Hello,

We build loading cells for machining centres and need a six-axis robot arm to tend them, complete with its floor mounting and a gripper. It takes flat steel plates from a pallet, loads them into vices and brings the finished ones back. We expect 250 arms a year, working two shifts.

The plates are at least 150 mm square and weigh up to 5 kg. In the vice only the top face is free. The arm should bring a blank and take away the finished plate in one visit, and neither may fall if power or air fails. Payload is 25 kg including the gripper, at a reach of 1831 mm from the base axis to the wrist centre.

To keep up with the machine, the first three axes must reach at least 180°/s and the other three 360°/s. Pallet and machine may stand on opposite sides, so the base must turn through at least 300°. A position must repeat to 0.05 mm at the tool flange.

The forearm and wrist go into coolant spray and chips and need IP67; IP54 will do for the rest. Cables and hoses must not catch on the vices or the door, and whatever wears must be replaceable where the arm stands.

The complete installation may weigh 320 kg. Its feet may cover 520 by 520 mm of concrete floor, which can be 10 mm out of level over that distance.

Some things are fixed. Our pedestals take four M16 bolts on a 300 mm square, and the arm must fit those too. Our other tools use M5 screws on a 91 mm circle, eight equally spaced, with a 5 mm dowel on the same circle midway between two of them. The control cabinet stands apart and supplies 400 V; the air is at 6 bar.

Please send us your proposal.

**Design reasoning**

**What each joint has to hold**

The plates hang 178 mm beyond the wrist centre: 90 mm to the flange and 88 mm to the middle of the gripper heads. The wrist's tilt axis therefore holds 25 × 9.81 × 0.178 = 44 N m.

For the big joints I estimate 35 kg for the upper arm, 48 for the elbow with its motors and valves, 17 for the forearm and 8 for the wrist. At full stretch the shoulder holds 9.81 × (35 × 0.42 + 48 × 0.96 + 17 × 1.38 + 8 × 1.75 + 25 × 1.93) = 1.44 kN m. The elbow holds 0.49 kN m by the same sum about its own axis.

**Where the 1831 mm comes from**

The shoulder axis lies 75 mm ahead of the base axis. The upper arm is 840 mm long, and the wrist centre lies 890 mm along and 215 mm above the elbow axis. Together: 75 + 840 + √(890² + 215²) = 1831 mm.

A parallel linkage could keep the elbow motor down at the shoulder. That motor weighs 5.2 kg, so the saving is 5.2 × 9.81 × 0.84 = 43 N m, or 3% of the shoulder's load. The rods would also stop the elbow short of a half turn, where a plain hinge gives 330°. I choose the plain hinge, with a single upper arm beside the middle plane. A fork would put a second beam in the forearm's way.

**Base, shoulder and elbow drives**

These joints need high shock torque and little play, so each gets a bought cycloidal reducer whose own bearings carry the joint.

At base and elbow the cables must pass through the middle. A motor on the axis would block them, so it sits beside a hollow reducer and drives it through a spur pair. The shoulder's cables hang in a loop outside, so its motor can lie on the axis.

| Axis | Motor, N m | Ratio | Rated / peak, N m | Motor speed at full axis speed |
|---|---|---|---|---|
| J1 | 12 | 138 | 1100 / 2450 | 4820 rpm at 210°/s |
| J2 | 12 | 160 | 1630 / 3060 | 4930 rpm at 185°/s |
| J3 | 6 | 112 | 550 / 1225 | 4950 rpm at 265°/s |

The motors may run at 5000 rpm, which settles the ratios. The shoulder reducer is bolted to the aluminium arm by 24 M8 screws on a 204 mm circle. Peak torque asks 3060 / 0.102 = 30 kN of friction. At 25 kN a screw and a friction of 0.15 they hold 90 kN.

**A slim wrist with a hole through it**

Motors on the wrist's own axes would add about 134 mm each to the part that enters the machine. I put both wrist motors in the forearm instead. Long shafts drive hypoid sets, whose offset pinions let the two shafts run side by side. The wrist body stands to one side, so a 42 mm conduit runs from the forearm into the flange's 57 mm bore.

- J4: 2 N m × 63.7 × 0.64 efficiency = 81 N m, against 44.
- J5: 1.3 × 66.4 × 0.65 = 56 N m, against 44.
- J6: rated 36 N m. One plate at the long cups asks 5 × 9.81 × 0.22 = 11.

The J5 pinion's thrust is 150 / 0.0282 = 5.3 kN at peak. Each hypoid pinion has a preloaded pair of 30203 tapered roller bearings, rated at 19 kN. Crossed roller bearings carry the three outputs.

**Holding two plates by one face**

Jaws need edges that the vice covers, and magnets collect chips. Suction needs only the top face. Two heads sit back to back on the hub, so a half turn of J6 swaps blank and finished plate.

Each head has four 42 mm cups spanning 126 × 136 mm, inside the smallest plate. At 0.6 bar of vacuum they pull 4 × 1134 mm² × 0.06 = 272 N, against 98 N for a 5 kg plate lifted with 1 g of acceleration. A non-return flap in each ejector and a check valve in each blow-off line trap the vacuum if supply fails.

**Cables that twist instead of bending**

The harness runs through steel pipes at J1 and J3 and a guide tube at J4. It is a loose lay of fine PTFE-insulated wires in greased sleeves, tied far from these joints. The free lengths are 575, 542 and 378 mm, so the twist at the ends of travel is about 300, 300 and 530° per metre. That keeps it out of the vices' way, but torsion cables are commonly rated to 360° per metre at most. J4 still needs 200 / 360 = 0.56 m of free length, or a shorter range.

The gripper's hoses slide with their conduit as J5 tilts. A collar allows 144 mm of draw, where the full range takes 135.

**Standing on a poor floor**

A 20 mm steel plate carries the base on the 300 mm bolt square. Hollow M20 levelling screws stand on four pads, and M12 anchor rods pass through them. Support and hold-down therefore share one line, and clamping doesn't bend the plate. Shims would need lifting the arm for each correction.

Peak shoulder torque across the 507 mm diagonal lifts one rod with 3060 / 0.507 = 6 kN, against 20 kN of preload.

**Making 250 a year**

The seven main housings are hollow, with bosses and curved walls. Sand casting with cores gives those rooms in one piece, where welding would distort them. Base and turret are ductile iron; the five from the upper arm outward are aluminium A356, to spare the joints. Machined faces carry 3 mm of stock, and inside corners are blended.

Covers are injection-moulded PC-ABS, mostly 3 mm thick, with draft and 3° shut-offs. Spur gears are hobbed from 16MnCr5, case-hardened and honed, with 0.08 module of backlash a pair. Spindles and pipes are turned steel with hardened, ground seal tracks. Brackets and boxes are laser-cut and bent sheet.

Motors with brakes, reducers, bearings, seals, lapped gear sets, couplings, cups and valves are bought.

**Building and servicing it**

Turret and J1 reducer are joined first, then bolted to the base. Upper arm, elbow and forearm follow. The wrist is built and meshed on the bench, then bolted on as a unit, placed by a dowel and a diamond pin. The harness goes in last, before the covers close.

On site, the covers come off to reach plugs, ties and motors. The J2 cable cover and its gland are split, so they open round the harness. Every gear room has a grease inlet and outlet.

**Check against the brief**

- **25 kg at 1831 mm:** met. At full stretch the shoulder needs 1.44 kN m. Its reducer's rating depends on the mean speed: 1.225 kN m at 15 rpm, 1.38 at 10, which would miss by 4%, and 1.225 × (15 / 5)^0.3 = 1.70 at 5. A tending cycle averages 4 rpm. With a ratio of 140 the motor would give only 12 × 140 × 0.85 = 1.43 kN m, so I take 160, which gives 1.63. A brief full stretch lies well inside the peak of 3.06. Floor plate, valve box and gripper are put at 37 kg, of which the floor plate takes 25. So the gripper with two workpieces weighs at most 12 + 10 = 22 kg, which leaves 3 for its hooks.
- **Speed:** met; the slowest are 185°/s in the first three axes and 420°/s in the others. J2's ratio allows 5000 × 6 / 160 = 187°/s, against 180.
- **Base turn:** met, 340°.
- **Repeatability, 0.05 mm:** missed if the load on J1 or J5 reverses, otherwise to be tested. The play in its hypoid set alone, 0.02 / 28.2 = 0.7 mrad, then moves the flange by 0.06 mm. Its spur pair adds 0.08 × 0.8 / 19.2 / 23.5 × 90 = 0.013 mm. At every pick and drop the cell's program must keep J5's axis level and the flange facing sideways, so that the gripper's weight holds the teeth on one flank. J6 has about 1.1 mrad of play, which is 0.24 mm at the long cups, 219 mm off its axis, if the load reverses. A plate hanging plumb leaves J6 unloaded, and no weight ever loads J1, whose spur pair gives 0.08 × 2 / 90 / 36.75 × 1921 = 0.09 mm at full stretch. Both need gears matched for less play.
- **Plates:** exchange in one visit is met, with a head for each plate; a sure grip is missed. Lifted flat, a plate has 272 N of suction against 98. Held upright, it needs a friction of 49 / 272 = 0.18 even at rest, which coolant may deny, and every swap passes through that attitude. The cell should turn plates slowly. Each head needs spring-closed hooks that reach under the plate's edges once it clears the vice, and hold it without vacuum; they use up some of the 25 kg. Their reach for each size of plate, their way past the vice and what opens them are still to be worked out.
- **Supply failure:** missed until the heads have their hooks, since leakage at the cups ends the hold. How long it lasts is to be tested.
- **IP67:** missed for the forearm's cable and motor room. The conduit slides through its ring with 1.25 mm of play all round, so coolant can get in. The motors in there are IP67 themselves, and seals close the gear rooms; those of the wrist are to be tested under water. A bellows behind the bulkhead would have only 144 − 135 = 9 mm to fold into, so the room must drain instead. Where its outlet lies, so that it empties in every working attitude and lets no spray in, is still to be worked out. The wires are potted into their plugs to IP67. A drained room still isn't IP67, so the buyer must be asked whether sealed motors and plugs in it will do. Whether coolant then runs on through J4 into the elbow is to be tested.
- **IP54:** missed at the valve box's board, otherwise to be tested. The valve box is open at the front and relies on IP65 valves, and its board is varnished. Varnish leaves the sockets bare, so the board needs a closed case with sealed cable entries. The case's place beside the valves and the way in for its five cables are still to be worked out.
- **Mass:** met by estimate, 287 kg, which leaves 33 kg for the hooks and the board's case.
- **Floor:** met for area and height; the pads cover 458 × 396 mm, and the plate can rise 6 mm or sink 15 on its screws. On a slope it is to be tested: the screws' flat feet can't tilt, so the pads are bedded level in mortar.
- **Pedestal, tool flange, 400 V and 6 bar:** met. The base has four holes for M16 on the 300 mm square, the flange eight M5 threads on 91 mm with the 5 mm dowel midway between two. The motors are wound for 400 V, and the air lines are laid out for 6 bar.
- **Two-shift duty and replacement on site:** to be tested. The harness is a wear part of unproven life, and that of reducers and bearings is yet to be calculated for the cell's cycle.
- **Cables clear of vices and door:** to be tested in the cell; the shoulder loop, the lines round the valve box, the conduit at the wrist and the cup hoses stay outside. Their sweep must first be drawn against vice and door, and guards added where they meet.

The wide gripper meets the forearm before J5 reaches either end, so the cell's program must stop it earlier.

The hooks, the board's case, the drain, the gears with less play for J1 and J6, and J4's longer free length or shorter range aren't in the model that follows; all must be in before its release.

design.py (build123d, millimetres) builds the pieces and their assembly, and ends with product, the parts list, where each made piece names the folder of its shop programs. Its other words: bodies: what moves as one, the first standing still; joins: how the copies of a body hold; joints: a tree, each at 0 in the pose drawn; couples: gears, screws, belts and cables; order: each copy with the way it comes from, and how far; show: about six seconds of the product at work; stands: false if it is held, hung or bolted down; mounted: what a wall, door or bench holds; yearly: how many are made in a year; spec: the ratings, loads, sizes and flows of such a product; drives: what moves each axis; tools: tool points with their payload; harnesses: wires and cables with their ends, holds and runs, cut to length. Part 1 of 6:

FILE: design.py
"""Six-axis machine tending arm, 25 kg at 1831 mm, with floor plate, valve box and double vacuum gripper."""

import math
from bisect import bisect
from functools import cache
from itertools import accumulate
from typing import NamedTuple

from build123d import *


# ---------------------------------------------------------------- kinds of sizes

PITCH = {3: 0.5, 4: 0.7, 5: 0.8, 6: 1, 8: 1.25, 9.73: 0.907, 10: 1.5, 12: 1.75, 14: 1, 16: 2, 17: 1, 20: 1.5}  # ISO 261, coarse but for M14, M17 and M20
PIPE_THREAD = 9.73  # G1/8
CLEARANCE = {3: 3.4, 4: 4.5, 5: 5.5, 6: 6.6, 8: 9, 10: 11, 12: 13.5, 16: 18}  # ISO 273
COUNTERBORE = {4: 8, 5: 10, 6: 11, 8: 15}
CAP_HEAD = {3: (5.5, 2.5), 4: (7, 3), 5: (8.5, 4), 6: (10, 5), 8: (13, 6), 10: (16, 8), 12: (18, 10), 16: (24, 14)}  # ISO 4762: head, key
BUTTON_HEAD = {3: (5.7, 1.65, 2), 4: (7.6, 2.2, 2.5), 5: (9.5, 2.75, 3), 6: (10.5, 3.3, 4)}  # ISO 7380: head, height, key
NUT = {5: (8, 4.7), 12: (19, 18), 20: (30, 10)}  # across flats and height: ISO 4032, DIN 6330, ISO 8675
KEYWAY = {4: (2.5, 1.8), 5: (3, 2.3), 6: (3.5, 2.8)}  # DIN 6885: depth in shaft and hub
SLIP = 0.04  # off a spigot or a shaft that slides in
WIDE_SLIP = 0.15  # off a spigot of 100 or more whose seat is milled
CLOSE = 0.02  # off a spigot that centres a gear; its seat is ground or fine-bored
TIGHT = 0.08  # on a tube or a spring pin that is pressed in
FIRM = 0.04  # off the seat of a solid pin or a drawn cup
SNUG, LIGHTLY_SNUG = 0.02, 0.01  # of a bearing's ring that is pressed in or on
NIP = 0.1  # under a retainer, so that it clamps its bearing
LEAD_IN = 0.5
STOCK = 3  # on the machined faces of castings
BLEND, SMALL_BLEND = 6, 3  # in the inside corners of castings
DRILL_POINT = 140
DRAFT = 1
SHUT_OFF = 3  # degrees of lean where a mould's halves shut on each other
EDGE_BREAK = 0.3  # on cut edges that a hand meets; it is not drawn


class Holes(NamedTuple):
    """Like holes in a face. kind: drill, tap, ream, bore or flat (a counterbore); drilled: how deep the drill goes under a tap."""
    face: Plane
    spots: tuple
    d: float
    depth: float
    kind: str = "drill"
    drilled: float = 0

    @property
    def drill(self):
        """Diameter and full depth of the drilled hole."""
        if self.kind == "tap":
            return round(self.d - PITCH[self.d] + 0.01, 1), self.drilled or self.depth + 2 * PITCH[self.d]
        return (round(self.d - 0.2, 1), self.depth + 1) if self.kind in ("ream", "bore") else (self.d, self.depth)

    @property
    def flat_bottomed(self):
        return self.kind in ("flat", "bore")


class Seat(NamedTuple):
    """A stepped bore, (diameter, depth) from the widest step down; depth 0 is a faced ring. cored: the hole that is cast under it."""
    face: Plane
    steps: tuple
    cored: float = 0
    above: float = STOCK + 1


class Flat(NamedTuple):
    """A milled face or pocket floor: all that stands over the outline, up to a height, is cut away."""
    face: Plane
    corners: tuple
    above: float = STOCK + 1


class Bolts(NamedTuple):
    """Like screws. face: under their heads; grip: from there to where the thread takes; sunk: depth of the counterbores."""
    face: Plane
    spots: tuple
    m: int
    length: int
    grip: float
    sunk: float = 0
    standard: str = "ISO4762"

    @property
    def clear(self):
        top = self.face.offset(self.sunk)
        return [Holes(top, self.spots, CLEARANCE[self.m], self.sunk + self.grip + 0.5)] + [Holes(top, self.spots, COUNTERBORE.get(self.m), self.sunk, "flat")] * bool(self.sunk)

    @property
    def clear_from_behind(self):
        return [Holes(flipped(self.face.offset(-self.grip)), tuple((u, -v) for u, v in self.spots), CLEARANCE[self.m], self.grip + 0.5)]

    @property
    def tapped(self):
        return [Holes(self.face.offset(-self.grip), self.spots, self.m, math.ceil(self.length - self.grip + 2 * PITCH[self.m]), "tap")]

    def tapped_through(self, wall):
        return [Holes(self.face.offset(-self.grip), self.spots, self.m, math.ceil(wall + 2 * PITCH[self.m]), "tap")]


class Motor(NamedTuple):
    """A servo motor. Its flange lies on z = 0 and its shaft points to -z; stator, brake and cap end at these heights."""
    square: float
    flange: float
    stator: float
    brake: float
    cap: float
    cap_d: float
    pilot_d: float
    pilot: float
    bolt_circle: float
    bolt: tuple  # thread, length
    shaft_d: float
    shaft: float
    key: tuple  # as of a ShaftEnd; a shaft without key and screw is bored for a pinion's shank
    end_screw: tuple
    sockets: tuple  # power and encoder: plug, mouth, way out, diameter


class ShaftEnd(NamedTuple):
    """What holds a gear on a shaft."""
    key: tuple  # width, length
    end_screw: tuple  # thread, length, washer diameter and thickness


class Spur(NamedTuple):
    """A spur gear, keyed or, without a bore, on a shank. Its hub's end lies on z = 0, its teeth toward -z."""
    module: float
    teeth: int
    width: float
    length: float
    hub_d: float
    bore: float
    key: int


class Hypoid(NamedTuple):
    """A hypoid set with a cylindrical left-hand pinion. The wheel's seat lies on z = 0; its teeth run from the inner to the outer diameter, and face -z."""
    bore: float
    inner: float
    outer: float
    web: float
    height: float
    boss: float
    module: float
    teeth: int
    starts: int
    offset: float
    axis: float  # of the pinion, from the wheel's seat
    pinion_d: float
    thread: tuple  # from and to along the pinion, counted from abreast of the wheel's axis

    @property
    def addendum(self):
        return (self.pinion_d / 2 + self.height - self.axis) / 2

    @property
    def pitch_r(self):
        return self.pinion_d / 2 - self.addendum

    @property
    def lever(self):
        """How far the pinion's thread moves on for a radian of the wheel: the arm of its thrust."""
        return self.module * self.teeth / 2


class Reducer(NamedTuple):
    """A cycloidal reducer: diameter, from and to of each part along its axis."""
    carrier: tuple
    case: tuple
    flange: tuple
    bore: float
    o_ring: tuple  # bore, cord, height of the face that it seals


def level(z, x=0, y=0):
    return Plane((x, y, z), (1, 0, 0), (0, 0, 1))


def flipped(face):
    return Plane(face.origin, face.x_dir, -face.z_dir)


def under(z, x=0, y=0):
    return flipped(level(z, x, y))


def left(y, x=0, z=0):
    """A face that looks to +y; on it u is x and v is -z."""
    return Plane((x, y, z), (1, 0, 0), (0, 1, 0))


def right(y, x=0, z=0):
    """A face that looks to -y; on it u is x and v is z."""
    return flipped(left(y, x, z))


def front(x, y=0, z=0):
    """A face that looks to +x; on it u is y and v is z."""
    return Plane((x, y, z), (0, 1, 0), (1, 0, 0))


def rear(x, y=0, z=0):
    return flipped(front(x, y, z))


def within(frame, face):
    return Plane(frame.location * face.location)


def on(frame, features):
    """Features that are given about an axis, in the link that carries the axis."""
    return [f._replace(face=within(frame, f.face)) for f in features]


def polar(r, angle):
    return r * math.cos(math.radians(angle)), r * math.sin(math.radians(angle))


def circle_of(count, d, start=0):
    return tuple(polar(d / 2, start + 360 * k / count) for k in range(count))


def oblong(u0, u1, v0, v1, *radius):
    return (u0, v0, *radius), (u1, v0, *radius), (u1, v1, *radius), (u0, v1, *radius)


def centred(width, height, *radius):
    return oblong(-width / 2, width / 2, -height / 2, height / 2, *radius)


def both_sides(*half):
    """An outline from its half on the side of +v."""
    return (*half, *((c[0], -c[1], *c[2:]) for c in reversed(half)))


def notch(middle, width, v0, v1, radius):
    """An opening in a moulded rim, which widens from its rounded end at v1 by the lean of the shut-off."""
    half = width / 2 + (v1 - v0) * math.tan(math.radians(SHUT_OFF))
    return (middle - half, v0), (middle + half, v0), (middle + width / 2, v1, radius), (middle - width / 2, v1, radius)


def centres(pinion, wheel):
    return pinion.module * (pinion.teeth + wheel.teeth) / 2


CENTRE = ((0, 0),)

# ---------------------------------------------------------------- axes and pose

MOUNT_Z = 50  # the floor plate's top
J2_X, J2_Z = 75, 425
UPPER_ARM = 840
ELBOW_OFFSET = 215
FOREARM_LENGTH = 890
FLANGE_X = 90
POSE = dict(J1=86, J2=35, J3=-21.5, J4=-4, J5=56.5, J6=2)  # from the upper arm upright and the forearm level
RANGE = dict(J1=(-170, 170), J2=(-100, 160), J3=(-90, 240), J4=(-200, 200), J5=(-140, 140), J6=(-270, 270))
# The controller counts J3 from the level, -190 to 268, which is this hinge and J2 together; the hinge alone ends before the wrist folds into the shoulder
SPEED = dict(J1=210, J2=185, J3=265, J4=420, J5=420, J6=720)

# Each link's frame: x forward, y to the left, z up at the zero pose.
BASE = Pos(0, 0, MOUNT_Z) * Rot(0, 0, 180)
TURRET = BASE * Rot(0, 0, POSE["J1"])
ARM = TURRET * Pos(J2_X, 0, J2_Z) * Rot(0, POSE["J2"], 0)
ELBOW = ARM * Pos(0, 0, UPPER_ARM) * Rot(0, -POSE["J3"], 0)
FOREARM = ELBOW * Pos(0, 0, ELBOW_OFFSET) * Rot(POSE["J4"], 0, 0)
WRIST = FOREARM * Pos(FOREARM_LENGTH, 0, 0)
HEAD = WRIST * Rot(0, -POSE["J5"], 0)
TOOL = HEAD * Rot(POSE["J6"], 0, 0)

# The round pieces of a joint are built about z, with heights counted from the arm's middle plane or the axis before.
ACROSS, ALONG = left(0), front(0)
J2_AXIS, J3_AXIS, J4_AXIS = left(0, J2_X, J2_Z), left(0, 0, UPPER_ARM), front(0, 0, ELBOW_OFFSET)
J2_FIXED, J2_MOVING = TURRET * J2_AXIS.location, ARM * ACROSS.location
J3_FIXED, J3_MOVING = ARM * J3_AXIS.location, ELBOW * ACROSS.location
J4_FIXED, J4_MOVING = ELBOW * J4_AXIS.location, FOREARM * ALONG.location
J5_FIXED, J5_MOVING = WRIST * ACROSS.location, HEAD * ACROSS.location
J6_FIXED, J6_MOVING = HEAD * ALONG.location, TOOL * ALONG.location

# ---------------------------------------------------------------- links and covers

BASE_SQUARE, BASE_FOOT, BASE_TOP, BASE_NECK_D = 343, 20, 237, 272
BASE_BOLT_SQUARE = 300
BASE_RAIL = ((-128, 18), (128, 18), (106, 40, 8), (-106, 40, 8))  # bridges two feet
BASE_ROWS = ((8, centred(304, 304, 64)), (44, centred(300, 300, 64)), (160, centred(276, 276, 88)), (172, centred(268, 268, 120)))
BASE_WALL = 12
BASE_DECK = (172, 192)
BASE_WELL_D = 258
BASE_REAR = -195
BASE_TUNNEL = ((-135, 22), (135, 22), (135, 180, 22), (-135, 180, 22))
BASE_WINDOW = oblong(-108, 108, 62, 166, 16)
PANEL_WIDTH, PANEL_HEIGHT, PANEL_DEPTH, PANEL_Z = 270, 154, 45, 126
STOP_R, STOP_BUFFER, STOP_STUD, STOP_PIN = dict(J1=154, J3=135), (28, 26), (12, 18), (16, 60)  # a pin meets a buffer 2 degrees past each end of J1, and 6 past those of J3
J1_BUFFER_FACE = level(206, STOP_R["J1"])
BASE_LUG_ROWS = tuple((z, oblong(100, x, -17, 17, 12)) for z, x in ((140, 138), (178, 171), (J1_BUFFER_FACE.origin.Z + STOCK, 171)))
RAIL_HOLES = Holes(level(BASE_RAIL[2][1]), centred(120, 322), 10, 14, "tap")  # for the transport brackets
BATTERY_FACE = left(151, -10, 88)
BATTERY_LID, BATTERY_CASE, CELL_SPOTS = (92, 68), (56, 56, 58), centred(27, 27)

TURRET_FOOT, TURRET_DECK = 240, 310
TURRET_SKIRT = ((0, TURRET_FOOT - STOCK), (284, TURRET_FOOT - STOCK), (296, 250, 14), (294, 276, 30), (268, 300, 10), (0, 300))
TURRET_CHEEK = ((243, ((112, -84, 20), (124, 40, 60), (60, 124, 60), (-40, 120, 30), (-30, -84, 10))),
                (262, ((158, -99, 22), (154, 50, 70), (72, 144, 70), (-50, 140, 30), (-36, -99, 10))),
                (284, ((180, -101, 22), (174, 56, 70), (80, 153, 70), (-54, 146, 30), (-38, -101, 10))),
                (306, ((182, -101, 22), (179, 58, 70), (82, 155, 70), (-55, 147, 30), (-38, -101, 10))))
UPRIGHT_Y, UPRIGHT_R = (-105, -62), 116
GUSSET_X, GUSSET = (171, 179, 182), ((-70, 296), (42, 296), (42, 360, 10), (-18, 448, 10), (-70, 448))
J1_MOTOR_ANGLE = 150
SHELF_ROWS = ((250, oblong(-40, 24, -44, 44, 20)), (278, oblong(-50, 46, -58, 58, 18)), (299, centred(138, 138, 14)), (TURRET_DECK + STOCK, centred(138, 138, 14)))
EYE_FACE = level(544, 98, -84)
J1_PIN_FACE = under(TURRET_FOOT, -STOP_R["J1"])
TURRET_LEDGE, TURRET_MARK = (120, 276, 300, level(0, 60, 90)), front(170, -94, 290)

SHOULDER_PULL = 20  # the cover leaves its mould, and the turret, leaning so far to the left
SHOULDER_ROWS = (
    (-60, ((188, 300), (186, 458, 70), (148, 521, 70), (70, 546, 120), (-50, 543, 60), (-175, 500, 50), (-200, 430, 100), (-203, 300))),
    (10, ((187, 300), (185, 456, 70), (146, 524, 70), (53, 566, 120), (-72, 568, 60), (-175, 520, 50), (-196, 436, 100), (-199, 300))),
    (80, ((182, 300), (180, 453, 70), (138, 525, 70), (35, 575, 120), (-86, 578, 40), (-165, 520, 60), (-184, 436, 100), (-182, 300))),
    (130, ((171, 300), (169, 451, 70), (129, 524, 70), (26, 575, 120), (-84, 580, 25), (-138, 516, 90), (-158, 440, 100), (-142, 300))),
    (168, ((160, 300), (157, 450, 70), (121, 523, 70), (22, 574, 120), (-52, 583, 16), (-92, 520, 120), (-112, 450, 100), (-76, 300))))
SHOULDER_HEM = Flat(right(260), ((240, 330), (112, 330, 20), (20, 375, 30), (-240, 375), (-240, 280), (240, 280)), 360)
SHOULDER_SEAM = Flat(front(150), ((-70, 474), (30, 330, 12), (60, 326), (60, 280), (-70, 280)), 90)

ARM_FACE, ARM_BACK, ARM_WALL = -143, -246, 9  # outer face and wall
ARM_PLANE = Plane((0, 0, 0), (0, 0, 1), (0, 1, 0))
ARM_ROWS = tuple((z, x0, x1, y0, -145, (7, 4), -188) for z, x0, x1, y0 in (
    (-118, -118, 118, -243), (20, -119, 117, -243), (100, -125, 100, -243), (190, -134, 74, -241), (320, -141, 53, -238),
    (450, -138, 48, -236), (540, -128, 52, -236), (630, -114, 65, -237), (730, -104, 88, -240), (820, -106, 105, -243), (946, -106, 106, -243)))
ARM_HUB_R = (118, 106)
ARM_PORT_D, ARM_RIM_D, ARM_CUP_BACK = 144, 176, -186
ARM_RIM_WALL, ARM_RIM_BOSS_D, ARM_PORT_END = 8, 11, -200  # the ports' rims are cored out between the bosses of their screws
ARM_RIM_CORE = ((0, ARM_BACK + ARM_RIM_WALL), (ARM_RIM_D - 2 * ARM_RIM_WALL, ARM_BACK + ARM_RIM_WALL, SMALL_BLEND), (ARM_RIM_D - 2 * ARM_RIM_WALL, ARM_PORT_END), (0, ARM_PORT_END))
ARM_PADS = ((-92, 358, 90), (-82, 548, 72))  # x, z and slope of the pads for users' brackets
ARM_PAD_HOLES = 48
ARM_BUFFER_FACE = left(ARM_FACE, 2, 170)
ARM_SPARE_FACE = left(ARM_FACE, -46, 166)  # a thread beside the buffer, on the same pad
J3_BUFFER_FACE = left(ARM_FACE, 0, UPPER_ARM - STOP_R["J3"])
ARM_TIE_POSTS, ARM_TIE_Y = ((-34, 142, -1), (-42, 588, 1)), -212  # x, z and the way of the horn: a post for the ties inside each port
ARM_EARTH_FACE = right(ARM_CUP_BACK - 10, 44, 24)

J3_DRUM_D, J3_DRUM_Y, J3_DECK = 216, (-108, -45), -42
J3_PIN_FACE = right(J3_DRUM_Y[0], *polar(STOP_R["J3"], 90 - sum(RANGE["J3"]) / 2))
J4_DRUM_X, J4_DRUM_D = (168, 288), 226
J3_SEAL_BOSS_D, J4_REAR_BOSS_D = 74, 190
J4_DRUM = ((0, J4_DRUM_X[0] + 1), (J4_DRUM_D, J4_DRUM_X[0] + 1), (222, 222, 40), (156, 276, 20), (148, J4_DRUM_X[1] + STOCK), (0, J4_DRUM_X[1] + STOCK))
J4_CHAMBER = ((0, 182), (166, 182), (200, 194, 8), (198, 216, 20), (150, 255), (0, 255))
ELBOW_WEB = ((10, 98), (190, 98, 10), (244, 70, 10), (186, -26, 40), (36, -97))
UNDERSIDE_SLOPE, UNDERSIDE_LENGTH = 35, 136
UNDERSIDE = Plane(Pos(237, -16, 27) * Rot(0, UNDERSIDE_SLOPE, 0) * ALONG.location)
UNDERSIDE_ENDS = [UNDERSIDE.from_local_coords((0, side * UNDERSIDE_LENGTH / 2)) for side in (-1, 1)]
ELBOW_BLOCK = ((174, 206), (174, 104), (152, 88, 10), (152, -16, 12), *((p.X, p.Z, 12) for p in UNDERSIDE_ENDS), (UNDERSIDE_ENDS[1].X, 170, 12), (236, 206))
ELBOW_BLOCK_Y = (-96, 64)
ELBOW_ROOM = ((184, 105, 8), (162, 80, 8), (162, -8, 8), (194, -17, 8), (265, 85, 8), (265, 105, 8))
ELBOW_PAD_Z, ELBOW_PAD_HOLES = 329, oblong(182, 212, -22, 22)
BOX_SEAT, BOX_FOOT = level(100, 82, -70), (64, 26, 45)
J3_COVER_AT, J3_COVER_D, J3_COVER_END = (55, 22), 180, 152

J4_SLANT, J4_PINION_X, J4_HYPOID_OFFSET = 30, 214, 36  # offset
SLANT = Plane(Pos(J4_PINION_X, 0, ELBOW_OFFSET) * Rot(-90 - J4_SLANT, 0, 0) * Pos(0, -J4_HYPOID_OFFSET))  # z is the J4 pinion's axis
J4_PAD = 100
J4_BOSS_ROWS = ((30, oblong(-42, 50, -42, 84, 14)), (J4_PAD + STOCK, oblong(-45, 73, -29, 88, 10)))
J4_COVER_ROWS = tuple((s, ((u0, v0 + c, 3), (u0 + c, v0, 3), (u1, v0, 6), (u1, v1, 6), (u0, v1, 6))) for s, u0, u1, v0, v1, c in (
    (J4_PAD, -46, 74, -30, 79, 4), (112, -45.7, 73.7, -29.7, 78.7, 14), (184, -40, 56, -25, 76, 22), (250, -32, 53, -12, 71, 12), (264, -23, 44, -3, 61, 8)))

FOREARM_X = (316, 678)
FOREARM_WALL = 5
FOREARM_ROWS = tuple((x, both_sides((y1, z1, r1), (-30, z, 40), (y0, z - 1.5, r0))) for x, y1, z1, r1, z, y0, r0 in (
    (FOREARM_X[0] - STOCK, 66, 64, 62, 66, -72, 38), (350, 66, 64, 62, 67, -88, 36), (400, 66, 62, 63, 67, -109, 28), (470, 64, 58, 62, 67, -114, 28),
    (540, 61, 53, 60, 67, -120, 27), (605, 58, 48, 57, 66, -124, 22), (FOREARM_X[1] + STOCK, 55, 44, 51, 59, -126, 12)))
MOUTH_Y = -36
MOUTH = ((603, 80), (624, MOUTH_Y, 34), (700, MOUTH_Y), (700, 80))
SIDE_COVER_X, SIDE_COVER_Y = (378, 598), -84
SIDE_COVER_GAP, SIDE_COVER_FOAM = 1, 1.5
BULKHEAD_X = (552, 560)
GEAR_WALL_X, GEAR_WALL_PAD = (600, 605.5), oblong(-106, -47, -47, 47, 10)  # shuts the wrist's spur gears off from their motors
PARTITIONS = ((BULKHEAD_X[0], 80), (BULKHEAD_X[0], -38), (GEAR_WALL_X[0], -38), (GEAR_WALL_X[0], -140), (GEAR_WALL_X[1], -140), (GEAR_WALL_X[1], -45), (660, -45), (660, MOUTH_Y),
              (602, MOUTH_Y), (596, -33), (BULKHEAD_X[1], -33), (BULKHEAD_X[1], 80))  # between motors, gears and conduit
GEAR_MOUTH = both_sides((-55, 45, 8), (-121, 45, 22))
PASSAGE_D = 57

GASKET = 0.5
WRIST_JOINT = FOREARM_X[1] + GASKET - FOREARM_LENGTH
WRIST_FLANGE, WRIST_FLANGE_T = oblong(-126, -38, -59, 59, 12), 20
WRIST_ROWS = tuple((x, both_sides((y1, z, 14), (y0, z, r))) for x, y0, y1, z, r in (
    (-196, -125, -53, 58.5, 13), (-170, -133, -57, 53, 18), (-140, -139, -63, 47, 21), (-105, -142, -66, 45, 21), (-70, -141, -66, 47, 21), (-35, -134, -66, 54, 21)))
WRIST_FLUTE = oblong(-150, -104, 44.5, 70, 6)  # for the flange's outer screws
WRIST_ROOM = oblong(-126, -72, -40.5, 40.5, 16)
WRIST_DISC_D, WRIST_DISC_Y = 140, (-122, -61.5)
HEAD_DISC_D, HEAD_DISC_Y = 126, (-52, -30)
HEAD_X = (22, 66.5)
HEAD_BLOCK = both_sides((60, 25, 6), (25, 60, 30), (HEAD_DISC_Y[0] - STOCK, 60, 6))
HEAD_PAD, HEAD_PAD_FACE = centred(28, 42, 3), left(HEAD_BLOCK[0][0] + 1.5, 49)

# ---------------------------------------------------------------- motors and gears

J1_SERVO = Motor(130, 14, 125, 168, 205, 92, 110, 5, 145, (8, 25), 22, 42, (6, 25), (8, 20, 28, 3),
                 (("M23 6", (81, -4, 66), (0, 1, 0), 23), ("M12 8", (76, -4, 104), (0, 1, 0), 12)))
J2_SERVO = J1_SERVO._replace(end_screw=(8, 90), sockets=(("M23 6", (81, 18, 100), (0, -1, 0), 23), ("M12 8", (76, 18, 60), (0, -1, 0), 12)))
J3_SERVO = Motor(90, 10, 114, 146, 172, 74, 80, 3, 100, (6, 20), 16, 37, (5, 20), (6, 16, 22, 2),
                 (("M17 6", (57, 14, 84), (0, -1, 0), 17), ("M12 8", (55, 14, 56), (0, -1, 0), 12)))
J4_SERVO = Motor(80, 8, 62, 90, 116, 58, 70, 3, 90, (5, 20), 14, 13, (), (),
                 (("M12 power 6", (48, 11, 22), (1, 0, 0), 12), ("M12 8", (48, -11, 22), (1, 0, 0), 12)))
WRIST_SERVO = Motor(55, 6, 88, 114, 134, 52, 40, 2.5, 63, (4, 16), 14, 25, (), (),
                    (("M12 power 6", (-10, 0, 144), (0, 0, 1), 12), ("M12 8", (10, 0, 144), (0, 0, 1), 12)))
SHAFT_COLLAR = 1  # stands out of a motor's pilot; a keyed pinion is drawn against it
SHANK, SHANK_PIN, SHANK_PIN_Z = (8, 16), (3, 14), 5  # a pinion too small for a bore is bonded into its motor's shaft with retaining compound, and pinned
J4_END, SMALL_END = ShaftEnd((4, 12), (5, 12, 18, 2.5)), ShaftEnd((4, 16), (4, 12, 15, 1.2))  # they hold the spur wheels only; nuts take the hypoids' thrust

J1_PINION, J1_WHEEL = Spur(2, 24, 20, 36.5, 38, 22, 6), Spur(2, 90, 16, 16, 76, 64, 0)
J3_PINION, J3_WHEEL = Spur(1.5, 22, 17, 33.5, 27, 16, 5), Spur(1.5, 88, 14, 14, 60, 48, 0)
J4_PINION, J4_WHEEL = Spur(1, 19, 14, 15, 14, 0, 0), Spur(1, 41, 12, 14, 20, 12, 4)
WRIST_PINION, WRIST_WHEEL = Spur(0.8, 17, 11, 12, 11, 0, 0), Spur(0.8, 48, 10, 20, 19, 11, 4)
J4_GEAR = Hypoid(84, 110, 150, 6, 17.25, 0, 1.5, 59, 2, J4_HYPOID_OFFSET, 26, 22.5, (41, 71))
J5_GEAR = Hypoid(42, 80, 110, 7, 15, 3.5, 1.2, 47, 2, 22, 22, 18, (-54, -32))
J6_GEAR = J5_GEAR._replace(module=1.75, teeth=45, starts=4)
HYPOID = dict(J4=J4_GEAR, J5=J5_GEAR, J6=J6_GEAR)
HYPOID_FLANK, HYPOID_ROOT = 22.5, 0.5  # pressure angle, and clearance under the tips
TAPER_BEARING, TAPER_CONE, TAPER_CUP = (17, 40, 13.25), 12, 11  # 30203: a preloaded pair takes each hypoid pinion's thrust, 2 kN at rated torque and 5.5 at peak, against 19 kN of rating
BACKLASH = 0.04  # modules off the honed teeth of each spur gear
LAPPED_PLAY = 0.02  # between the teeth of a hypoid or bevel set at its marked mounting distances
BEVEL_MODULE, BEVEL_PINION_TEETH, BEVEL_RING_TEETH, BEVEL_FACE = 2, 35, 44, 10
CARRIER_O_RING, MOTOR_CORD = (90, 2), 1.5  # inside each carrier's bolt circle; round the pilot of each motor that closes a gear room
SQUEEZED, GROOVE_WIDTH = 0.8, 1.4  # depth and width of an O-ring's groove, in cords
STAGE = dict(J1=36.75, J2=161, J3=28, **{j: gear.teeth / gear.starts for j, gear in HYPOID.items()})  # of the cycloidal reducer or the hypoid set

# ---------------------------------------------------------------- J1

J1_REDUCER = Reducer((180, 188, 260), (200, 196, 262), (250, 218, TURRET_FOOT), 82, (204, 2, TURRET_FOOT))
J1_SLEEVE = (80, 112, 225, 262.5, 270)  # tube and flange diameters; foot, flange, top
J1_BEARING, J1_BEARING_Z = (70, 90, 10), 288  # 6814
SEAL_GAP = 1.5  # between a pipe's standing seal and the bearing that runs under it
J1_SEAL, J1_SEAL_Z = (60, 80, 8), J1_BEARING_Z + J1_BEARING[2] + SEAL_GAP
J1_SPOTFACE = 170
J1_PIPE, PIPE_PRESSED = (60, 54, J1_SPOTFACE, 316), 18
J1_MOTOR = Plane(Rot(0, 0, J1_MOTOR_ANGLE) * Pos(centres(J1_PINION, J1_WHEEL), 0, TURRET_DECK) * Rot(0, 0, 90))

# ---------------------------------------------------------------- J2

J2_REDUCER = Reducer((160, -140, -99), (182, -175, -108), (222, ARM_FACE, -125), 29, (185, 2, ARM_FACE))
J2_SPOTFACE = -79
J2_SEAL = (35, 52, 7)
J2_ADAPTER_D, J2_ADAPTER_PILOT, J2_MOTOR_Y = 188, 160, -49  # motor, adapter and carrier sit in ground seats, which keep the input gear within 0.03 of the axis
J2_MOTOR = Plane(Pos(0, 0, J2_MOTOR_Y) * Rot(0, 0, -90))
J2_INPUT_END, J2_INPUT_SEAT = -125, -114

# ---------------------------------------------------------------- J3

J3_REDUCER = Reducer((140, -148, -90), (170, -141, -90), (212, -126, J3_DRUM_Y[0]), 64, (173, 2, J3_DRUM_Y[0]))
J3_SLEEVE = (62, 92, -120, -88, -78)
J3_BEARING, J3_BEARING_Z = (55, 72, 9), -62  # 6811
J3_SEAL, J3_SEAL_Z = (45, 62, 8), J3_BEARING_Z + J3_BEARING[2] + SEAL_GAP
J3_SPOTFACE, J3_WASHER = -166, (10.5, 20, 2)  # ISO 7089 M10
J3_PIPE = (45, 41, J3_SPOTFACE, -38)
J3_MOTOR_ANGLE = -15
J3_MOTOR = Plane(Rot(0, 0, J3_MOTOR_ANGLE) * Pos(centres(J3_PINION, J3_WHEEL), 0, J3_DECK) * Rot(0, 0, -90))


J4_BEARING, J4_BEARING_X = (80, 120, 16), 270
J4_SEAL, J4_RING_END = (100, 120, 12), 314
J4_SPINDLE_END = FOREARM_X[0] + 3
J4_HUB_X = (236, 240, 250)  # spigot's end, ring gear's seat, flange's back
J4_TUBE_X = (154, 256)
J4_LID_X = J4_DRUM_X[0] - GASKET
J4_MOUTH_D = 160
J4_NOSE_D, J4_NOSE_END, J4_POCKET, J4_HOUSING_TOP, J4_MOTOR_Z = 46, 76, 105, 128, 140
J4_PINION_SHOULDER, J4_WHEEL_Z = 74, 111  # between them lie the taper pair and the nut that sets its preload
J4_HOUSING = ((-38, -4, 4), (-17.5, -24.5, 4), (58, -24.5, 12), (58, 73, 10), (-38, 73, 10))
J4_MOTOR_ANGLE = 70
J4_MOTOR_AT = polar(centres(J4_PINION, J4_WHEEL), J4_MOTOR_ANGLE)
J4_MOTOR = Plane(Pos(*J4_MOTOR_AT, J4_MOTOR_Z) * Rot(0, 0, 180))

# ---------------------------------------------------------------- J5 and J6

SHAFT_AT = dict(J5=(-95, J5_GEAR.offset), J6=(-98, -J6_GEAR.offset))  # y, z of the pinion shafts
MOTOR_ANGLE = dict(J5=14, J6=-14)
MOTOR_AT = {j: tuple(a + b for a, b in zip(SHAFT_AT[j], polar(centres(WRIST_PINION, WRIST_WHEEL), MOTOR_ANGLE[j]))) for j in SHAFT_AT}
MOTOR_PLATE, MOTOR_PLATE_X = both_sides((-41.5, 56, 3), (-112, 56, 16)), (586.5, SIDE_COVER_X[1] - GASKET)
WRIST_MOTOR = {j: rear(MOTOR_PLATE_X[0], *at) for j, at in MOTOR_AT.items()}
PINION_HOLE = 26
SHAFT = {j: WRIST * front(0, *at).location for j, at in SHAFT_AT.items()}  # along them, sizes count from the J5 axis
NEEDLE_BEARING, NEEDLE_X, NEEDLE_WALL_X = (22, 28, 16), -90.5, (-92, -74.5)  # HK 2216, close behind the teeth; the shaft floats in it
THRUST_X, THRUST_SHIM, SHAFT_NUT = WRIST_JOINT + TAPER_BEARING[2], (28, 40, 0.5), (17, 28, 5)  # the middle of the taper pair; DIN 988; KM 3
WRIST_WHEEL_X = -257
BEARING_PLATE, BEARING_PLATE_T, CUP_SHOULDER_D = both_sides((-62, 42.5, 7), (-118.5, 42.5, 20)), 8, 33
J5_BEARING, J5_BEARING_Y = (70, 100, 13), -73
J6_BEARING, J6_BEARING_X = (80, 96, 8), 60
WRIST_SEAL = (85, 95, 5)
SPINDLE_D, SPINDLE_SEAT, SPINDLE_END, BEVEL_ROOM_D = 114, -44, -76, 78
J5_RETAINER_FACE, J6_RETAINER_FACE = -53, 81
BEVEL_BEARING, BEVEL_SHOULDER, BEVEL_KEY = (17, 35, 10), -50, (5, 32)  # 7003, angular contact
J6_HUB_Y = (-118, -113, -106)  # end washer's seat, wheel's seat, flange's back
LID_BEARING, LID_BEARING_Y, LID_BOSS = (35, 47, 7), -133, (64, 5)  # 6807, floating in the lid: the J6 wheel runs between it and the 7003 pair, and puts 2 kN on it at peak, against 4 of static rating
WRIST_CHAMBER_D = 116
WRIST_LID_Y = WRIST_DISC_Y[0] - GASKET
FLANGE_D, FLANGE_TUBE_D, FLANGE_BOLT_CIRCLE = 100, 62, 91
J6_REAR_SEAL, J6_REAR_SEAL_X, HEAD_BORE, HEAD_BOSS = (60, 65, 4), 23, 61, (72, 20)  # shuts the bevel gears' room at the back
BEVEL_WINDOW = Flat(right(SPINDLE_SEAT + 3), oblong(28, 54.5, -18.5, 18.5, 3.5), 15)  # gives blunt edges to the opening in which the bevel gears mesh
J6_REAR_SEAL_END = J6_REAR_SEAL_X + J6_REAR_SEAL[2]

# ---------------------------------------------------------------- gripper, from the flange's face

GRIPPER = TOOL * Pos(FLANGE_X, 0, 0)
ADAPTER_D, ADAPTER_T = 116, 12
HUB_HALF, HUB_FRONT = 27, 134
HUB = both_sides((HUB_FRONT, 33, 3), (113, 82, 3), (78, 100, 3), (ADAPTER_T, 45, 2))
HUB_CORNERS = [Vector(corner[:2]) for corner in HUB]
HUB_FLANK, NOZZLE_FACE = (Plane(a + (b - a) * share, (0, 0, 1), (b - a).cross(Vector(0, 0, 1))) for a, b, share in ((*HUB_CORNERS[2:4], 0.5), (*HUB_CORNERS[6:], 0.8)))
HUB_BAY_X = 48
HUB_BAY, HUB_LID, HUB_LID_T = oblong(0, HUB_BAY_X, -31, 31, 10), oblong(13, 49.5, -44, 44, 3), 1.5  # hoses and switches are plugged in here, from both sides
HEAD_AT = 88
HEADS = [GRIPPER * Pos(HEAD_AT, 0, HUB_HALF), GRIPPER * Pos(HEAD_AT, 0, -HUB_HALF) * Rot(0, 180, 0)]
AIR_Y, SENSE_Y, BLOW_Y, PORT_Z, SWITCH_Z = -10, 10, -16, 19, 6.5
SUPPLY_SPOTS, RELEASE_SPOTS, SWITCH_SPOTS = both_sides((AIR_Y, -PORT_Z)), both_sides((SENSE_Y, -PORT_Z)), both_sides((SENSE_Y, -SWITCH_Z))
COUPLING, COUPLING_FLOOR, COUPLING_TOP = (76, 84), 25, 35
DOVETAIL, DOVETAIL_ANGLE, DOVETAIL_KEY = 70, 60, oblong(-5, 5, -40, -22)
COUPLING_SPOTS, PORT_D, PORT_O_RING = ((0, AIR_Y), (0, SENSE_Y)), 3.3, (5, 1.5)
CARRIER, CARRIER_TOP = (100, 86), 79
GALLERY_Y, GALLERY_Z, CROSS_GALLERY_X = 20, 51, 36
CUP_PLATE_TOP = 98
CUP_PLATE = both_sides((54, 60, 6), (22, 60, 2), (22, 47, 6), (-22, 47, 6), (-22, 60, 2), (-54, 60, 6))
CUP_SPOTS = centred(84, 94)
STEM_SLOT, STEM_SCREW_SEAT, CUP_PLATE_GROOVE = (36, 68), 90, (14, 6)  # the stems slide in T-slots, to suit the blank
STEM_D, STEM_LENGTHS, STEM_PORT, STEM_FLAT = 22, (26, 74), 15, 9.5
CUP_D = 42
FITTING_HEIGHT = 16

# ---------------------------------------------------------------- floor plate, valve box, panels and cable holds

FLOOR_PLATE, FLOOR_PLATE_T = centred(430, 368, 16), 20
ANCHOR_SPOTS = centred(388, 326)
FLOOR_PAD, FLOOR_PAD_T = centred(70, 70, 8), 12
# Each anchor rod draws a hollow levelling screw and its pad onto the floor with 20 kN; J2 lifts with 6 kN at most, and J1 shears with 2.5
JACK_THREAD, JACK_FOOT, JACK_TOP = 20, (24, 4), 24  # the foot stands on the bare, machined floor of a pocket in the pad, with 100 MPa at most
ANCHOR_THREAD, ANCHOR_TOP = 12, 54  # the rods are bonded 110 deep in the concrete, and drawn from the floor up
PANEL_T, BATTERY_LID_T = 3, 2
PANEL = rear(BASE_REAR - PANEL_DEPTH, 0, PANEL_Z)  # u is y, v is down
PANEL_POSTS = centred(240, 124)
PANEL_FOAM, PANEL_GAP, PANEL_SEAM = (8, 3), 2, 0.6  # the box's rim squeezes a strip of foam on the base
BASE_EARTH_FACE = rear(BASE_REAR, -60, 174)
SOCKET_AT, SOCKET, SOCKET_CUTOUT, SOCKET_HOLES = (52, -19), (93, 43, 46), (82, 35), centred(103, 32)  # housing size 16B
HOOD_LENGTH, HOOD_GLANDS = 72, (-20, 20)
AIR_INLET_AT, EARTH_AT = (-30, -50), (-78, -50)
BULKHEAD_D, BULKHEAD_OUT, BULKHEAD_IN = 14, 22, 20
BATTERY_BOARD, BATTERY_BOARD_AT = (64, 44), (-62, 22)
BOARD_T, BOARD_MARGIN, BOARD_POST = 1.6, 5, 7

BOX_X, BOX_Y, BOX_FLOOR = (-16, 147), (-85, 110), BOX_SEAT.origin.Z + BOX_FOOT[2]
HOOD_T, HOOD_SIDE, HOOD_BEVEL, HOOD_SLOPE, HOOD_CORNER = 1.5, (143, 284), 16, 6, 16
HOOD_PATH = ((BOX_Y[1], HOOD_SIDE[0]), (BOX_Y[1], HOOD_SIDE[1]), (BOX_Y[1] - HOOD_BEVEL, HOOD_SIDE[1] + HOOD_BEVEL),
             (BOX_Y[0], HOOD_SIDE[1] + HOOD_BEVEL - (BOX_Y[1] - HOOD_BEVEL - BOX_Y[0]) * math.tan(math.radians(HOOD_SLOPE))), (BOX_Y[0], HOOD_SIDE[0]))
HOOD_SCREW_X, HOOD_SCREW_Z = (2, 136), 166
LAMP_FACE, LAMP_WINDOW = left(BOX_Y[1] - HOOD_T, 65, 234), (114, 24)
TRAY_T, TRAY_SIDE, TRAY_WALL = 3, 32, 130
TRAY_X, TRAY_Y = (BOX_X[0] + 4, BOX_X[1] - 2), (BOX_Y[0] + HOOD_T, BOX_Y[1] - HOOD_T)
TRAY_NOTCH = oblong(34, 160, 14, 94, 10)
TRAY_EARTH_FACE, TRAY_EARTH_SPOTS, HOOD_EARTH_FACE = level(BOX_FLOOR + TRAY_T), ((36, -18), (36, -48)), right(BOX_Y[0], 90, 250)  # masked from the powder
TRAY_INSIDE = front(TRAY_X[0] + TRAY_T, 0, ELBOW_OFFSET)
VALVES, VALVES_AT, VALVE_PITCH = (60, 48, 30), (-28, 0), 16
TOOL_BOARD, TOOL_BOARD_AT = (70, 84), (58, 6)
USER_PANEL, USER_PANEL_DEPTH, USER_WINDOW = (140, 108), 18, (100, 76)
USER_DISH = centred(USER_WINDOW[0] + 10, USER_WINDOW[1] + 16, 14)
USER_SOCKET_AT, USER_AIR_AT = (-22, 20), (26, -14)
COVER_WALL, COVER_BLEND = 3, 1.5  # the blend lies in the inside corners
ARM_COVER_TOP, ARM_COVER_SEAM, ARM_GLAND_NECK, ARM_GLAND_BORE = ARM_BACK - 28, 0.3, 32, 18
J3_COVER_FACE = left(J3_DRUM_Y[1], *J3_COVER_AT)
J3_COVER_SLOT = Flat(level(80), notch(74.5, 59, J3_DRUM_Y[1] - 1, 92, 14), 40)  # the harness leaves under the box
J3_COVER_RELIEF = ((0, J3_DRUM_Y[1]), (J3_SEAL_BOSS_D + 3, J3_DRUM_Y[1]), (J3_SEAL_BOSS_D + 2, J3_DECK + 3), (0, J3_DECK + 3))  # over the seal's boss
J4_COVER_NOTCH = Flat(front(-50, J4_MOTOR_AT[1]), notch(0, 48, J4_PAD - 1, 175, 10), 20)  # the cover goes on over the motor's plugs
STRAP_TRIM = ((-70, 539), (0, 565.5), (0, 600), (-70, 600))
TIE_T, TIE_WIDTH, TIE_FOOT, TIE_HEIGHT = 3, 20, (-8, 14), dict(short=44, long=76, plain=112, base=128)
TIE_HEAD = (46, 10)  # the cross bar that the ties go round
CONDUIT_D, CONDUIT_BUSH_WIDTH, CONDUIT_END = 42.5, 12, 52
CONDUIT_GUIDE_BORE, SWIVEL_D, SWIVEL_PLAY = 45, 50, 0.3
CONDUIT_TAIL, COLLAR_D = (400, 10), 50  # x and y of the collar on the conduit's rear end: it lets J5 draw 144 through the guide, and the ends of its range take 135 at a radius of 100
TIE_FACE = dict(base=Plane(under(BASE_DECK[0], -80, 60).location * Rot(0, 0, 270)), adapter=Plane(Pos(-79, 0, J2_MOTOR_Y) * Rot(0, 0, 180)),
                turret=Plane(Rot(0, 0, 218) * Pos(116, 0, 300)), elbow=Plane(left(J3_DRUM_Y[1], 4, 55).location * Rot(0, 0, 90)),
                tray=Plane(Pos(112, -28, BOX_FLOOR + TRAY_T) * Rot(0, 0, 90)))
TIE_BOLTS = {place: Bolts(face.offset(TIE_T), CENTRE, 5, 10, TIE_T) for place, face in TIE_FACE.items()}
TIE_BAR = (426, -35, 8, 28)  # x, y and diameter of a bar that is cast across the forearm, and its horn for the ties

# ---------------------------------------------------------------- screwed joints


def motor_bolts(motor, face):
    return Bolts(face.offset(motor.flange), circle_of(4, motor.bolt_circle, 45), *motor.bolt, motor.flange)


def shifted(spots, by):
    return tuple((u + by[0], v + by[1], *rest) for u, v, *rest in spots)


def board_holes(size):
    return centred(size[0] - 2 * BOARD_MARGIN, size[1] - 2 * BOARD_MARGIN)


BUTTON = dict(standard="ISO7380")
BOLTS = {
    "Base bolt": Bolts(level(BASE_FOOT), centred(BASE_BOLT_SQUARE, BASE_BOLT_SQUARE), 16, 40, BASE_FOOT),
    "Battery lid screw": Bolts(BATTERY_FACE.offset(5), ((-39, 0), (39, 0)), 4, 12, 5, **BUTTON),
    "Battery case screw": Bolts(BATTERY_FACE.offset(3), ((-38, 19), (38, -19)), 4, 10, 3, **BUTTON),
    "Turret blanking screw": Bolts(level(TURRET_CHEEK[-1][0], 144, 60), CENTRE, 6, 8, 0, **BUTTON),
    "Base blanking screw": Bolts(level(BASE_TUNNEL[2][1], -156), ((0, 18), (0, 64)), 6, 8, 0, **BUTTON),
    "Base earth screw": Bolts(BASE_EARTH_FACE.offset(1), CENTRE, 5, 8, 1),
    "Arm earth screw": Bolts(ARM_EARTH_FACE.offset(1), CENTRE, 5, 10, 1),
    "Panel screw": Bolts(PANEL, PANEL_POSTS, 5, 10, PANEL_T, **BUTTON),
    "Socket screw": Bolts(PANEL.offset(5), shifted(SOCKET_HOLES, SOCKET_AT), 4, 10, 5),

    "Battery board screw": Bolts(flipped(PANEL).offset(PANEL_T + BOARD_POST + BOARD_T), shifted(board_holes(BATTERY_BOARD), (BATTERY_BOARD_AT[0], -BATTERY_BOARD_AT[1])), 3, 6, BOARD_T, **BUTTON),
    "J1 carrier screw": Bolts(under(J1_SPOTFACE), circle_of(9, 140), 12, 40, J1_REDUCER.carrier[1] - J1_SPOTFACE),
    "J1 case screw": Bolts(under(J1_REDUCER.flange[1]), circle_of(16, 228, -J1_MOTOR_ANGLE)[1:], 10, 40, TURRET_FOOT - J1_REDUCER.flange[1]),
    "J1 gear screw": Bolts(level(J1_SLEEVE[4] + 10), circle_of(6, 100), 5, 16, 10, J1_WHEEL.width - 10),
    "J1 motor screw": motor_bolts(J1_SERVO, J1_MOTOR),
    "J2 carrier screw": Bolts(level(J2_SPOTFACE), circle_of(12, 126, 15), 12, 40, J2_SPOTFACE - J2_REDUCER.carrier[2]),
    "J2 case screw": Bolts(level(J2_REDUCER.flange[2]), circle_of(24, 204), 8, 35, J2_REDUCER.flange[2] - ARM_FACE),
    "J2 adapter screw": Bolts(level(UPRIGHT_Y[1] + 6), circle_of(8, 174, 22.5), 6, 16, 6, J2_MOTOR_Y - UPRIGHT_Y[1] - 6),
    "J2 motor screw": motor_bolts(J2_SERVO, J2_MOTOR),
    "Shoulder cover screw": Bolts(front(GUSSET_X[2] + 3.2), ((-16, 413), (16, 368)), 5, 12, 3.2, **BUTTON),
    "Shoulder strap screw": Bolts(rear(J2_X - UPRIGHT_R - 2.4, -84, 416), CENTRE, 5, 12, 2.4, **BUTTON),
    "Buffer screw": Bolts(ARM_BUFFER_FACE.offset(18), CENTRE, 10, 30, 18),
    "J2 cable cover screw": Bolts(under(ARM_BACK - 4), circle_of(4, 162, 45), 5, 12, 4, **BUTTON),
    "J3 cable cover screw": Bolts(under(ARM_BACK - 4), circle_of(4, 162, 45), 5, 12, 4, **BUTTON),
    "J3 carrier screw": Bolts(under(J3_SPOTFACE - J3_WASHER[2]), circle_of(12, 112, 15), 10, 35, J3_REDUCER.carrier[1] - J3_SPOTFACE + J3_WASHER[2]),
    "J3 case screw": Bolts(under(J3_REDUCER.flange[1]), circle_of(16, 192, -J3_MOTOR_ANGLE)[1:], 8, 35, J3_DRUM_Y[0] - J3_REDUCER.flange[1]),
    "J3 gear screw": Bolts(level(J3_SLEEVE[4] + 8), circle_of(6, 80), 5, 16, 8, J3_WHEEL.width - 8),
    "J3 motor screw": motor_bolts(J3_SERVO, J3_MOTOR),
    "J3 cover screw": Bolts(J3_COVER_FACE.offset(4), tuple(polar(J3_COVER_D / 2 + 7, a) for a in (40, 105, 135, 215)), 5, 12, 4, **BUTTON),
    "J4 ring screw": Bolts(under(258), circle_of(12, 133, 15), 5, 40, J4_DRUM_X[1] - 258),
    "J4 hub screw": Bolts(under(J4_HUB_X[0]), circle_of(12, 71, 15), 5, 100, J4_SPINDLE_END - J4_HUB_X[0]),
    "J4 gear screw": Bolts(under(J4_HUB_X[1] - J4_GEAR.web), circle_of(8, 98), 5, 16, J4_GEAR.web),
    "J4 lid screw": Bolts(under(J4_LID_X - 5), circle_of(8, 176, 22.5), 5, 14, 5 + GASKET),
    "J4 housing screw": Bolts(level(J4_MOTOR_Z - 6), ((30, -17), (51, 47), (-13, 66), (-31, 11)), 5, 45, J4_MOTOR_Z - 6 - J4_PAD, 6),
    "J4 motor screw": motor_bolts(J4_SERVO, J4_MOTOR)._replace(length=16),
    "J4 cover screw": Bolts(level(J4_PAD + 4), ((66, -18), (-37, -21), (30, 84)), 4, 12, 4),
    "User panel screw": Bolts(UNDERSIDE.offset(4), centred(124, 92), 5, 12, 4, **BUTTON),
    "Box foot screw": Bolts(BOX_SEAT.offset(BOX_FOOT[2] + TRAY_T), ((-22, 0), (22, 0)), 6, 60, BOX_FOOT[2] + TRAY_T),
    "Tray tie screw": TIE_BOLTS["tray"]._replace(length=12),
    "Tray earth screw": Bolts(TRAY_EARTH_FACE.offset(1), TRAY_EARTH_SPOTS, 5, 12, TRAY_T + 1),
    "Hood earth screw": Bolts(HOOD_EARTH_FACE, CENTRE, 5, 16, HOOD_T, **BUTTON),
    "Left hood screw": Bolts(left(BOX_Y[1], 0, HOOD_SCREW_Z), tuple((x, 0) for x in HOOD_SCREW_X), 4, 8, HOOD_T, **BUTTON),
    "Right hood screw": Bolts(right(BOX_Y[0], 0, HOOD_SCREW_Z), tuple((x, 0) for x in HOOD_SCREW_X), 4, 8, HOOD_T, **BUTTON),
    "Valve screw": Bolts(TRAY_INSIDE.offset(6), shifted(((-36, 0), (36, 0)), VALVES_AT), 4, 12, 6),
    "Tool board screw": Bolts(TRAY_INSIDE.offset(BOARD_POST + BOARD_T), shifted(board_holes(TOOL_BOARD), TOOL_BOARD_AT), 3, 6, BOARD_T, **BUTTON),
    "J5 motor screw": motor_bolts(WRIST_SERVO, WRIST_MOTOR["J5"]),
    "J6 motor screw": motor_bolts(WRIST_SERVO, WRIST_MOTOR["J6"]),
    "Motor plate screw": Bolts(front(GEAR_WALL_X[1] - 1.5), ((-62, 0), (-84, 0), *both_sides((-96, 39))), 5, 16, GEAR_WALL_X[1] - 1.5 - MOTOR_PLATE_X[1], 2),
    "Side cover screw": Bolts(right(SIDE_COVER_Y - 4), both_sides((387, 56)), 4, 12, 4),
    "Side cover front screw": Bolts(right(MOTOR_PLATE[1][0] - 8), both_sides((591, 28)), 4, 16, 8),
    "Wrist screw": Bolts(front(WRIST_JOINT + WRIST_FLANGE_T), both_sides((-46, 17), (-46, 50), (-112, 51.5)), 6, 35, WRIST_FLANGE_T + GASKET),
    "Bearing plate screw": Bolts(rear(WRIST_JOINT - BEARING_PLATE_T), ((-113, 0), (-79, 0), *both_sides((-69, 36))), 6, 20, BEARING_PLATE_T),
    "J5 retainer screw": Bolts(level(J5_RETAINER_FACE - 4), circle_of(8, 112, 0), 4, 12, J5_RETAINER_FACE - 4 - WRIST_DISC_Y[1], 4),
    "J5 wheel screw": Bolts(under(J5_BEARING_Y - J5_GEAR.web), circle_of(8, 55), 5, 16, J5_GEAR.web + 0.2),
    "J6 wheel screw": Bolts(under(J6_HUB_Y[1] - J5_GEAR.web), circle_of(8, 55), 5, 12, J5_GEAR.web),
    "Wrist lid screw": Bolts(under(WRIST_LID_Y - 6), circle_of(6, 128), 4, 16, 6 + GASKET, 4),
    "Head screw": Bolts(level(HEAD_DISC_Y[1] - 5), tuple(polar(51, a) for a in range(75, 286, 30)), 5, 16, HEAD_DISC_Y[1] - 5 - SPINDLE_SEAT, 5),
    "J6 retainer screw": Bolts(level(J6_RETAINER_FACE - 5), circle_of(6, 108, 30), 4, 16, J6_RETAINER_FACE - 5 - HEAD_X[1], 5),
    "Bevel ring screw": Bolts(level(FLANGE_X - 8), circle_of(8, 71), 4, 30, FLANGE_X - 8 - J6_BEARING_X, 8),
    "Adapter screw": Bolts(level(ADAPTER_T), both_sides(*(polar(FLANGE_BOLT_CIRCLE / 2, a) for a in (67.5, 112.5))), 5, 20, ADAPTER_T),
    "Hub screw": Bolts(under(6), centred(76, 36), 5, 16, ADAPTER_T - 6, 6),
    "Hub lid screw": Bolts(level(HUB_HALF + HUB_LID_T), both_sides((38, 38)), 4, 8, HUB_LID_T, **BUTTON),
    "Coupling screw": Bolts(level(15), centred(56, 46), 6, 25, 15, COUPLING_FLOOR - 15),
    "Coupling clamp": Bolts(left(COUPLING[1] / 2 + 6, 0, 18), CENTRE, 8, 20, 6, 7),
    "Carrier screw": Bolts(level(CUP_PLATE_TOP - 7), centred(44, 20), 6, 65, CUP_PLATE_TOP - 7 - COUPLING_TOP, 7),
    "Carrier blanking screw": Bolts(front(CARRIER[0] / 2, 0, 68), circle_of(2, 56), 4, 6, 0, **BUTTON),
    "Stem screw": Bolts(under(STEM_SCREW_SEAT), CUP_SPOTS, 5, 14, CUP_PLATE_TOP - STEM_SCREW_SEAT),
}
WRIST_DOWELS, WRIST_DOWEL = both_sides((-80, 52)), (6, 16)
PLATE_DOWELS, PLATE_DOWEL = both_sides((-99, 20)), (4, 10)
J4_DOWELS, LID_DOWELS = ((49, -14), (-31, 47)), circle_of(2, 128, 30)  # like dowels set the J4 spur pair's centres, and the wrist lid's bearing on the J5 axis
DIAMOND_LAND = 0.18  # diameters; the second pin of each pair is a diamond pin, which takes up 0.055 in their distance
TOOL_DOWELS, TOOL_DOWEL = ((0, FLANGE_BOLT_CIRCLE / 2),), (5, 10)
PLUG_THREAD = 8
# Every gear room has an inlet and an outlet, so that new grease drives the old out and no seal comes under pressure:
#   J1 turret and base; J2 turret's top and upper arm; J3 elbow and upper arm; J4 both sides of the drum, and its gear housing; J5 and J6 forearm, wrist body and head
# Seat, drilled depth and depth of the spot face
GREASE_PLUGS = dict(turret=[(left(146, -8, 280), 56, 8)], arm=[(right(ARM_CUP_BACK, 0, -50), 14, 0), (right(J3_SPOTFACE, 0, UPPER_ARM + 32.5), 19, 0)],
                    elbow=[(front(243, 52, 291), 28, 23), (front(243, -76, 267), 28, 23), (left(J3_DRUM_Y[1], -56, -14), 20, 0)],
                    housing=[(rear(J4_HOUSING[0][0], J4_MOTOR_AT[1], 114), 33, 0)], forearm=[(left(MOUTH_Y, 640, z), 15, 0) for z in (36, -36)],
                    wrist=[(face(side * 67, 0, -100), 15, 4) for face, side in ((level, 1), (under, -1))], head=[(left(37, 40, z), 29, 19) for z in (40, -40)])
J1_DRAIN = Holes(level(J1_REDUCER.carrier[1]), ((-12, -35),), 6, 9)  # from inside the carrier's O-ring down to the outlet
GREASE_WAYS = dict(base=(right(-134, J1_DRAIN.spots[0][0], 180), 100, 4), turret=(level(540, J2_X - 4, -92), 98, 4))  # the long ones, with G1/8 plugs


# ---------------------------------------------------------------- features

UP = (Align.CENTER, Align.CENTER, Align.MIN)
CUT = Mode.SUBTRACT


def outline(corners):
    """A sketch of a polygon (u, v, radius), its corners rounded where they have a radius."""
    turning = sum(a[0] * b[1] - b[0] * a[1] for a, b in zip(corners, (*corners[1:], corners[0])))
    with BuildSketch(mode=Mode.PRIVATE) as sketch:
        Polygon(*[c[:2] for c in corners][::1 if turning > 0 else -1], align=None)
        for u, v, *radius in corners:
            if radius:
                fillet(sketch.vertices().sort_by_distance((u, v, 0))[0], radius[0])
    return sketch.face()


def inset(corners, wall):
    """The outline that lies a wall further in."""
    points = [Vector(c[:2]) for c in corners]
    side = math.copysign(1, sum(a.cross(b).Z for a, b in zip(points, points[1:] + points[:1])))
    moved = []
    for k, corner in enumerate(corners):
        a, b = ((points[(k + i) % len(points)] - points[k + i - 1]).normalized().cross(Vector(0, 0, -side)) for i in (0, 1))
        point = points[k] + (a + b) * (wall / (1 + a.dot(b)))
        moved.append((point.X, point.Y, *(max(r - wall, 1) for r in corner[2:])))
    return tuple(moved)


def prism(face, corners, height, edge=0, mode=Mode.ADD):
    """An extrusion from a face, the edges of both its ends rounded."""
    with BuildPart(mode=Mode.PRIVATE) as block:
        extrude(face * outline(corners), height, face.z_dir)
        if edge:
            ends = block.faces().sort_by(Axis(face.origin, face.z_dir))
            fillet(ends[0].edges() + ends[-1].edges(), edge)
    add(block.part, mode=mode)


def disc(d, z0, z1, face=Plane.XY, mode=Mode.ADD):
    with Locations(face.offset(min(z0, z1))):
        Cylinder(d / 2, abs(z1 - z0), align=UP, mode=mode)


def turned(profile, face=Plane.XY, mode=Mode.ADD):
    """A revolve of a profile (diameter, z, radius) about a face's normal."""
    half = Plane.XZ * outline([(d / 2, *rest) for d, *rest in profile])
    return revolve(face * half, Axis(face.origin, face.z_dir), mode=mode)


def faired(rows, steps, count):
    """Rows of numbers at even steps, on curves that pass through the given ones and never overshoot them."""
    rates = [[(v - u) / h for u, v in zip(a, b)] for a, b, h in zip(rows, rows[1:], steps)]
    slopes = [rates[0], *([2 * p * q / (p + q) if p * q > 0 else 0 for p, q in zip(a, b)] for a, b in zip(rates, rates[1:])), rates[-1]]
    result = []
    for i in range(count):
        s, k = i * sum(steps) / (count - 1), 0
        while k < len(steps) - 1 and s > steps[k]:
            s, k = s - steps[k], k + 1
        t, h = s / steps[k], steps[k]
        result.append([(1 + 2 * t) * (1 - t) ** 2 * a + t * (1 - t) ** 2 * h * p + t * t * (3 - 2 * t) * b + t * t * (t - 1) * h * q
                       for a, b, p, q in zip(rows[k], rows[k + 1], slopes[k], slopes[k + 1])])
    return result


def closer(rows, count):
    """More rows (height, outline) between the given ones, which keep a long loft from waving."""
    flat = [(height, *(size for corner in corners for size in corner)) for height, corners in rows]
    return [(r[0], tuple(zip(r[1::3], r[2::3], r[3::3]))) for r in faired(flat, [b[0] - a[0] for a, b in zip(rows, rows[1:])], count)]
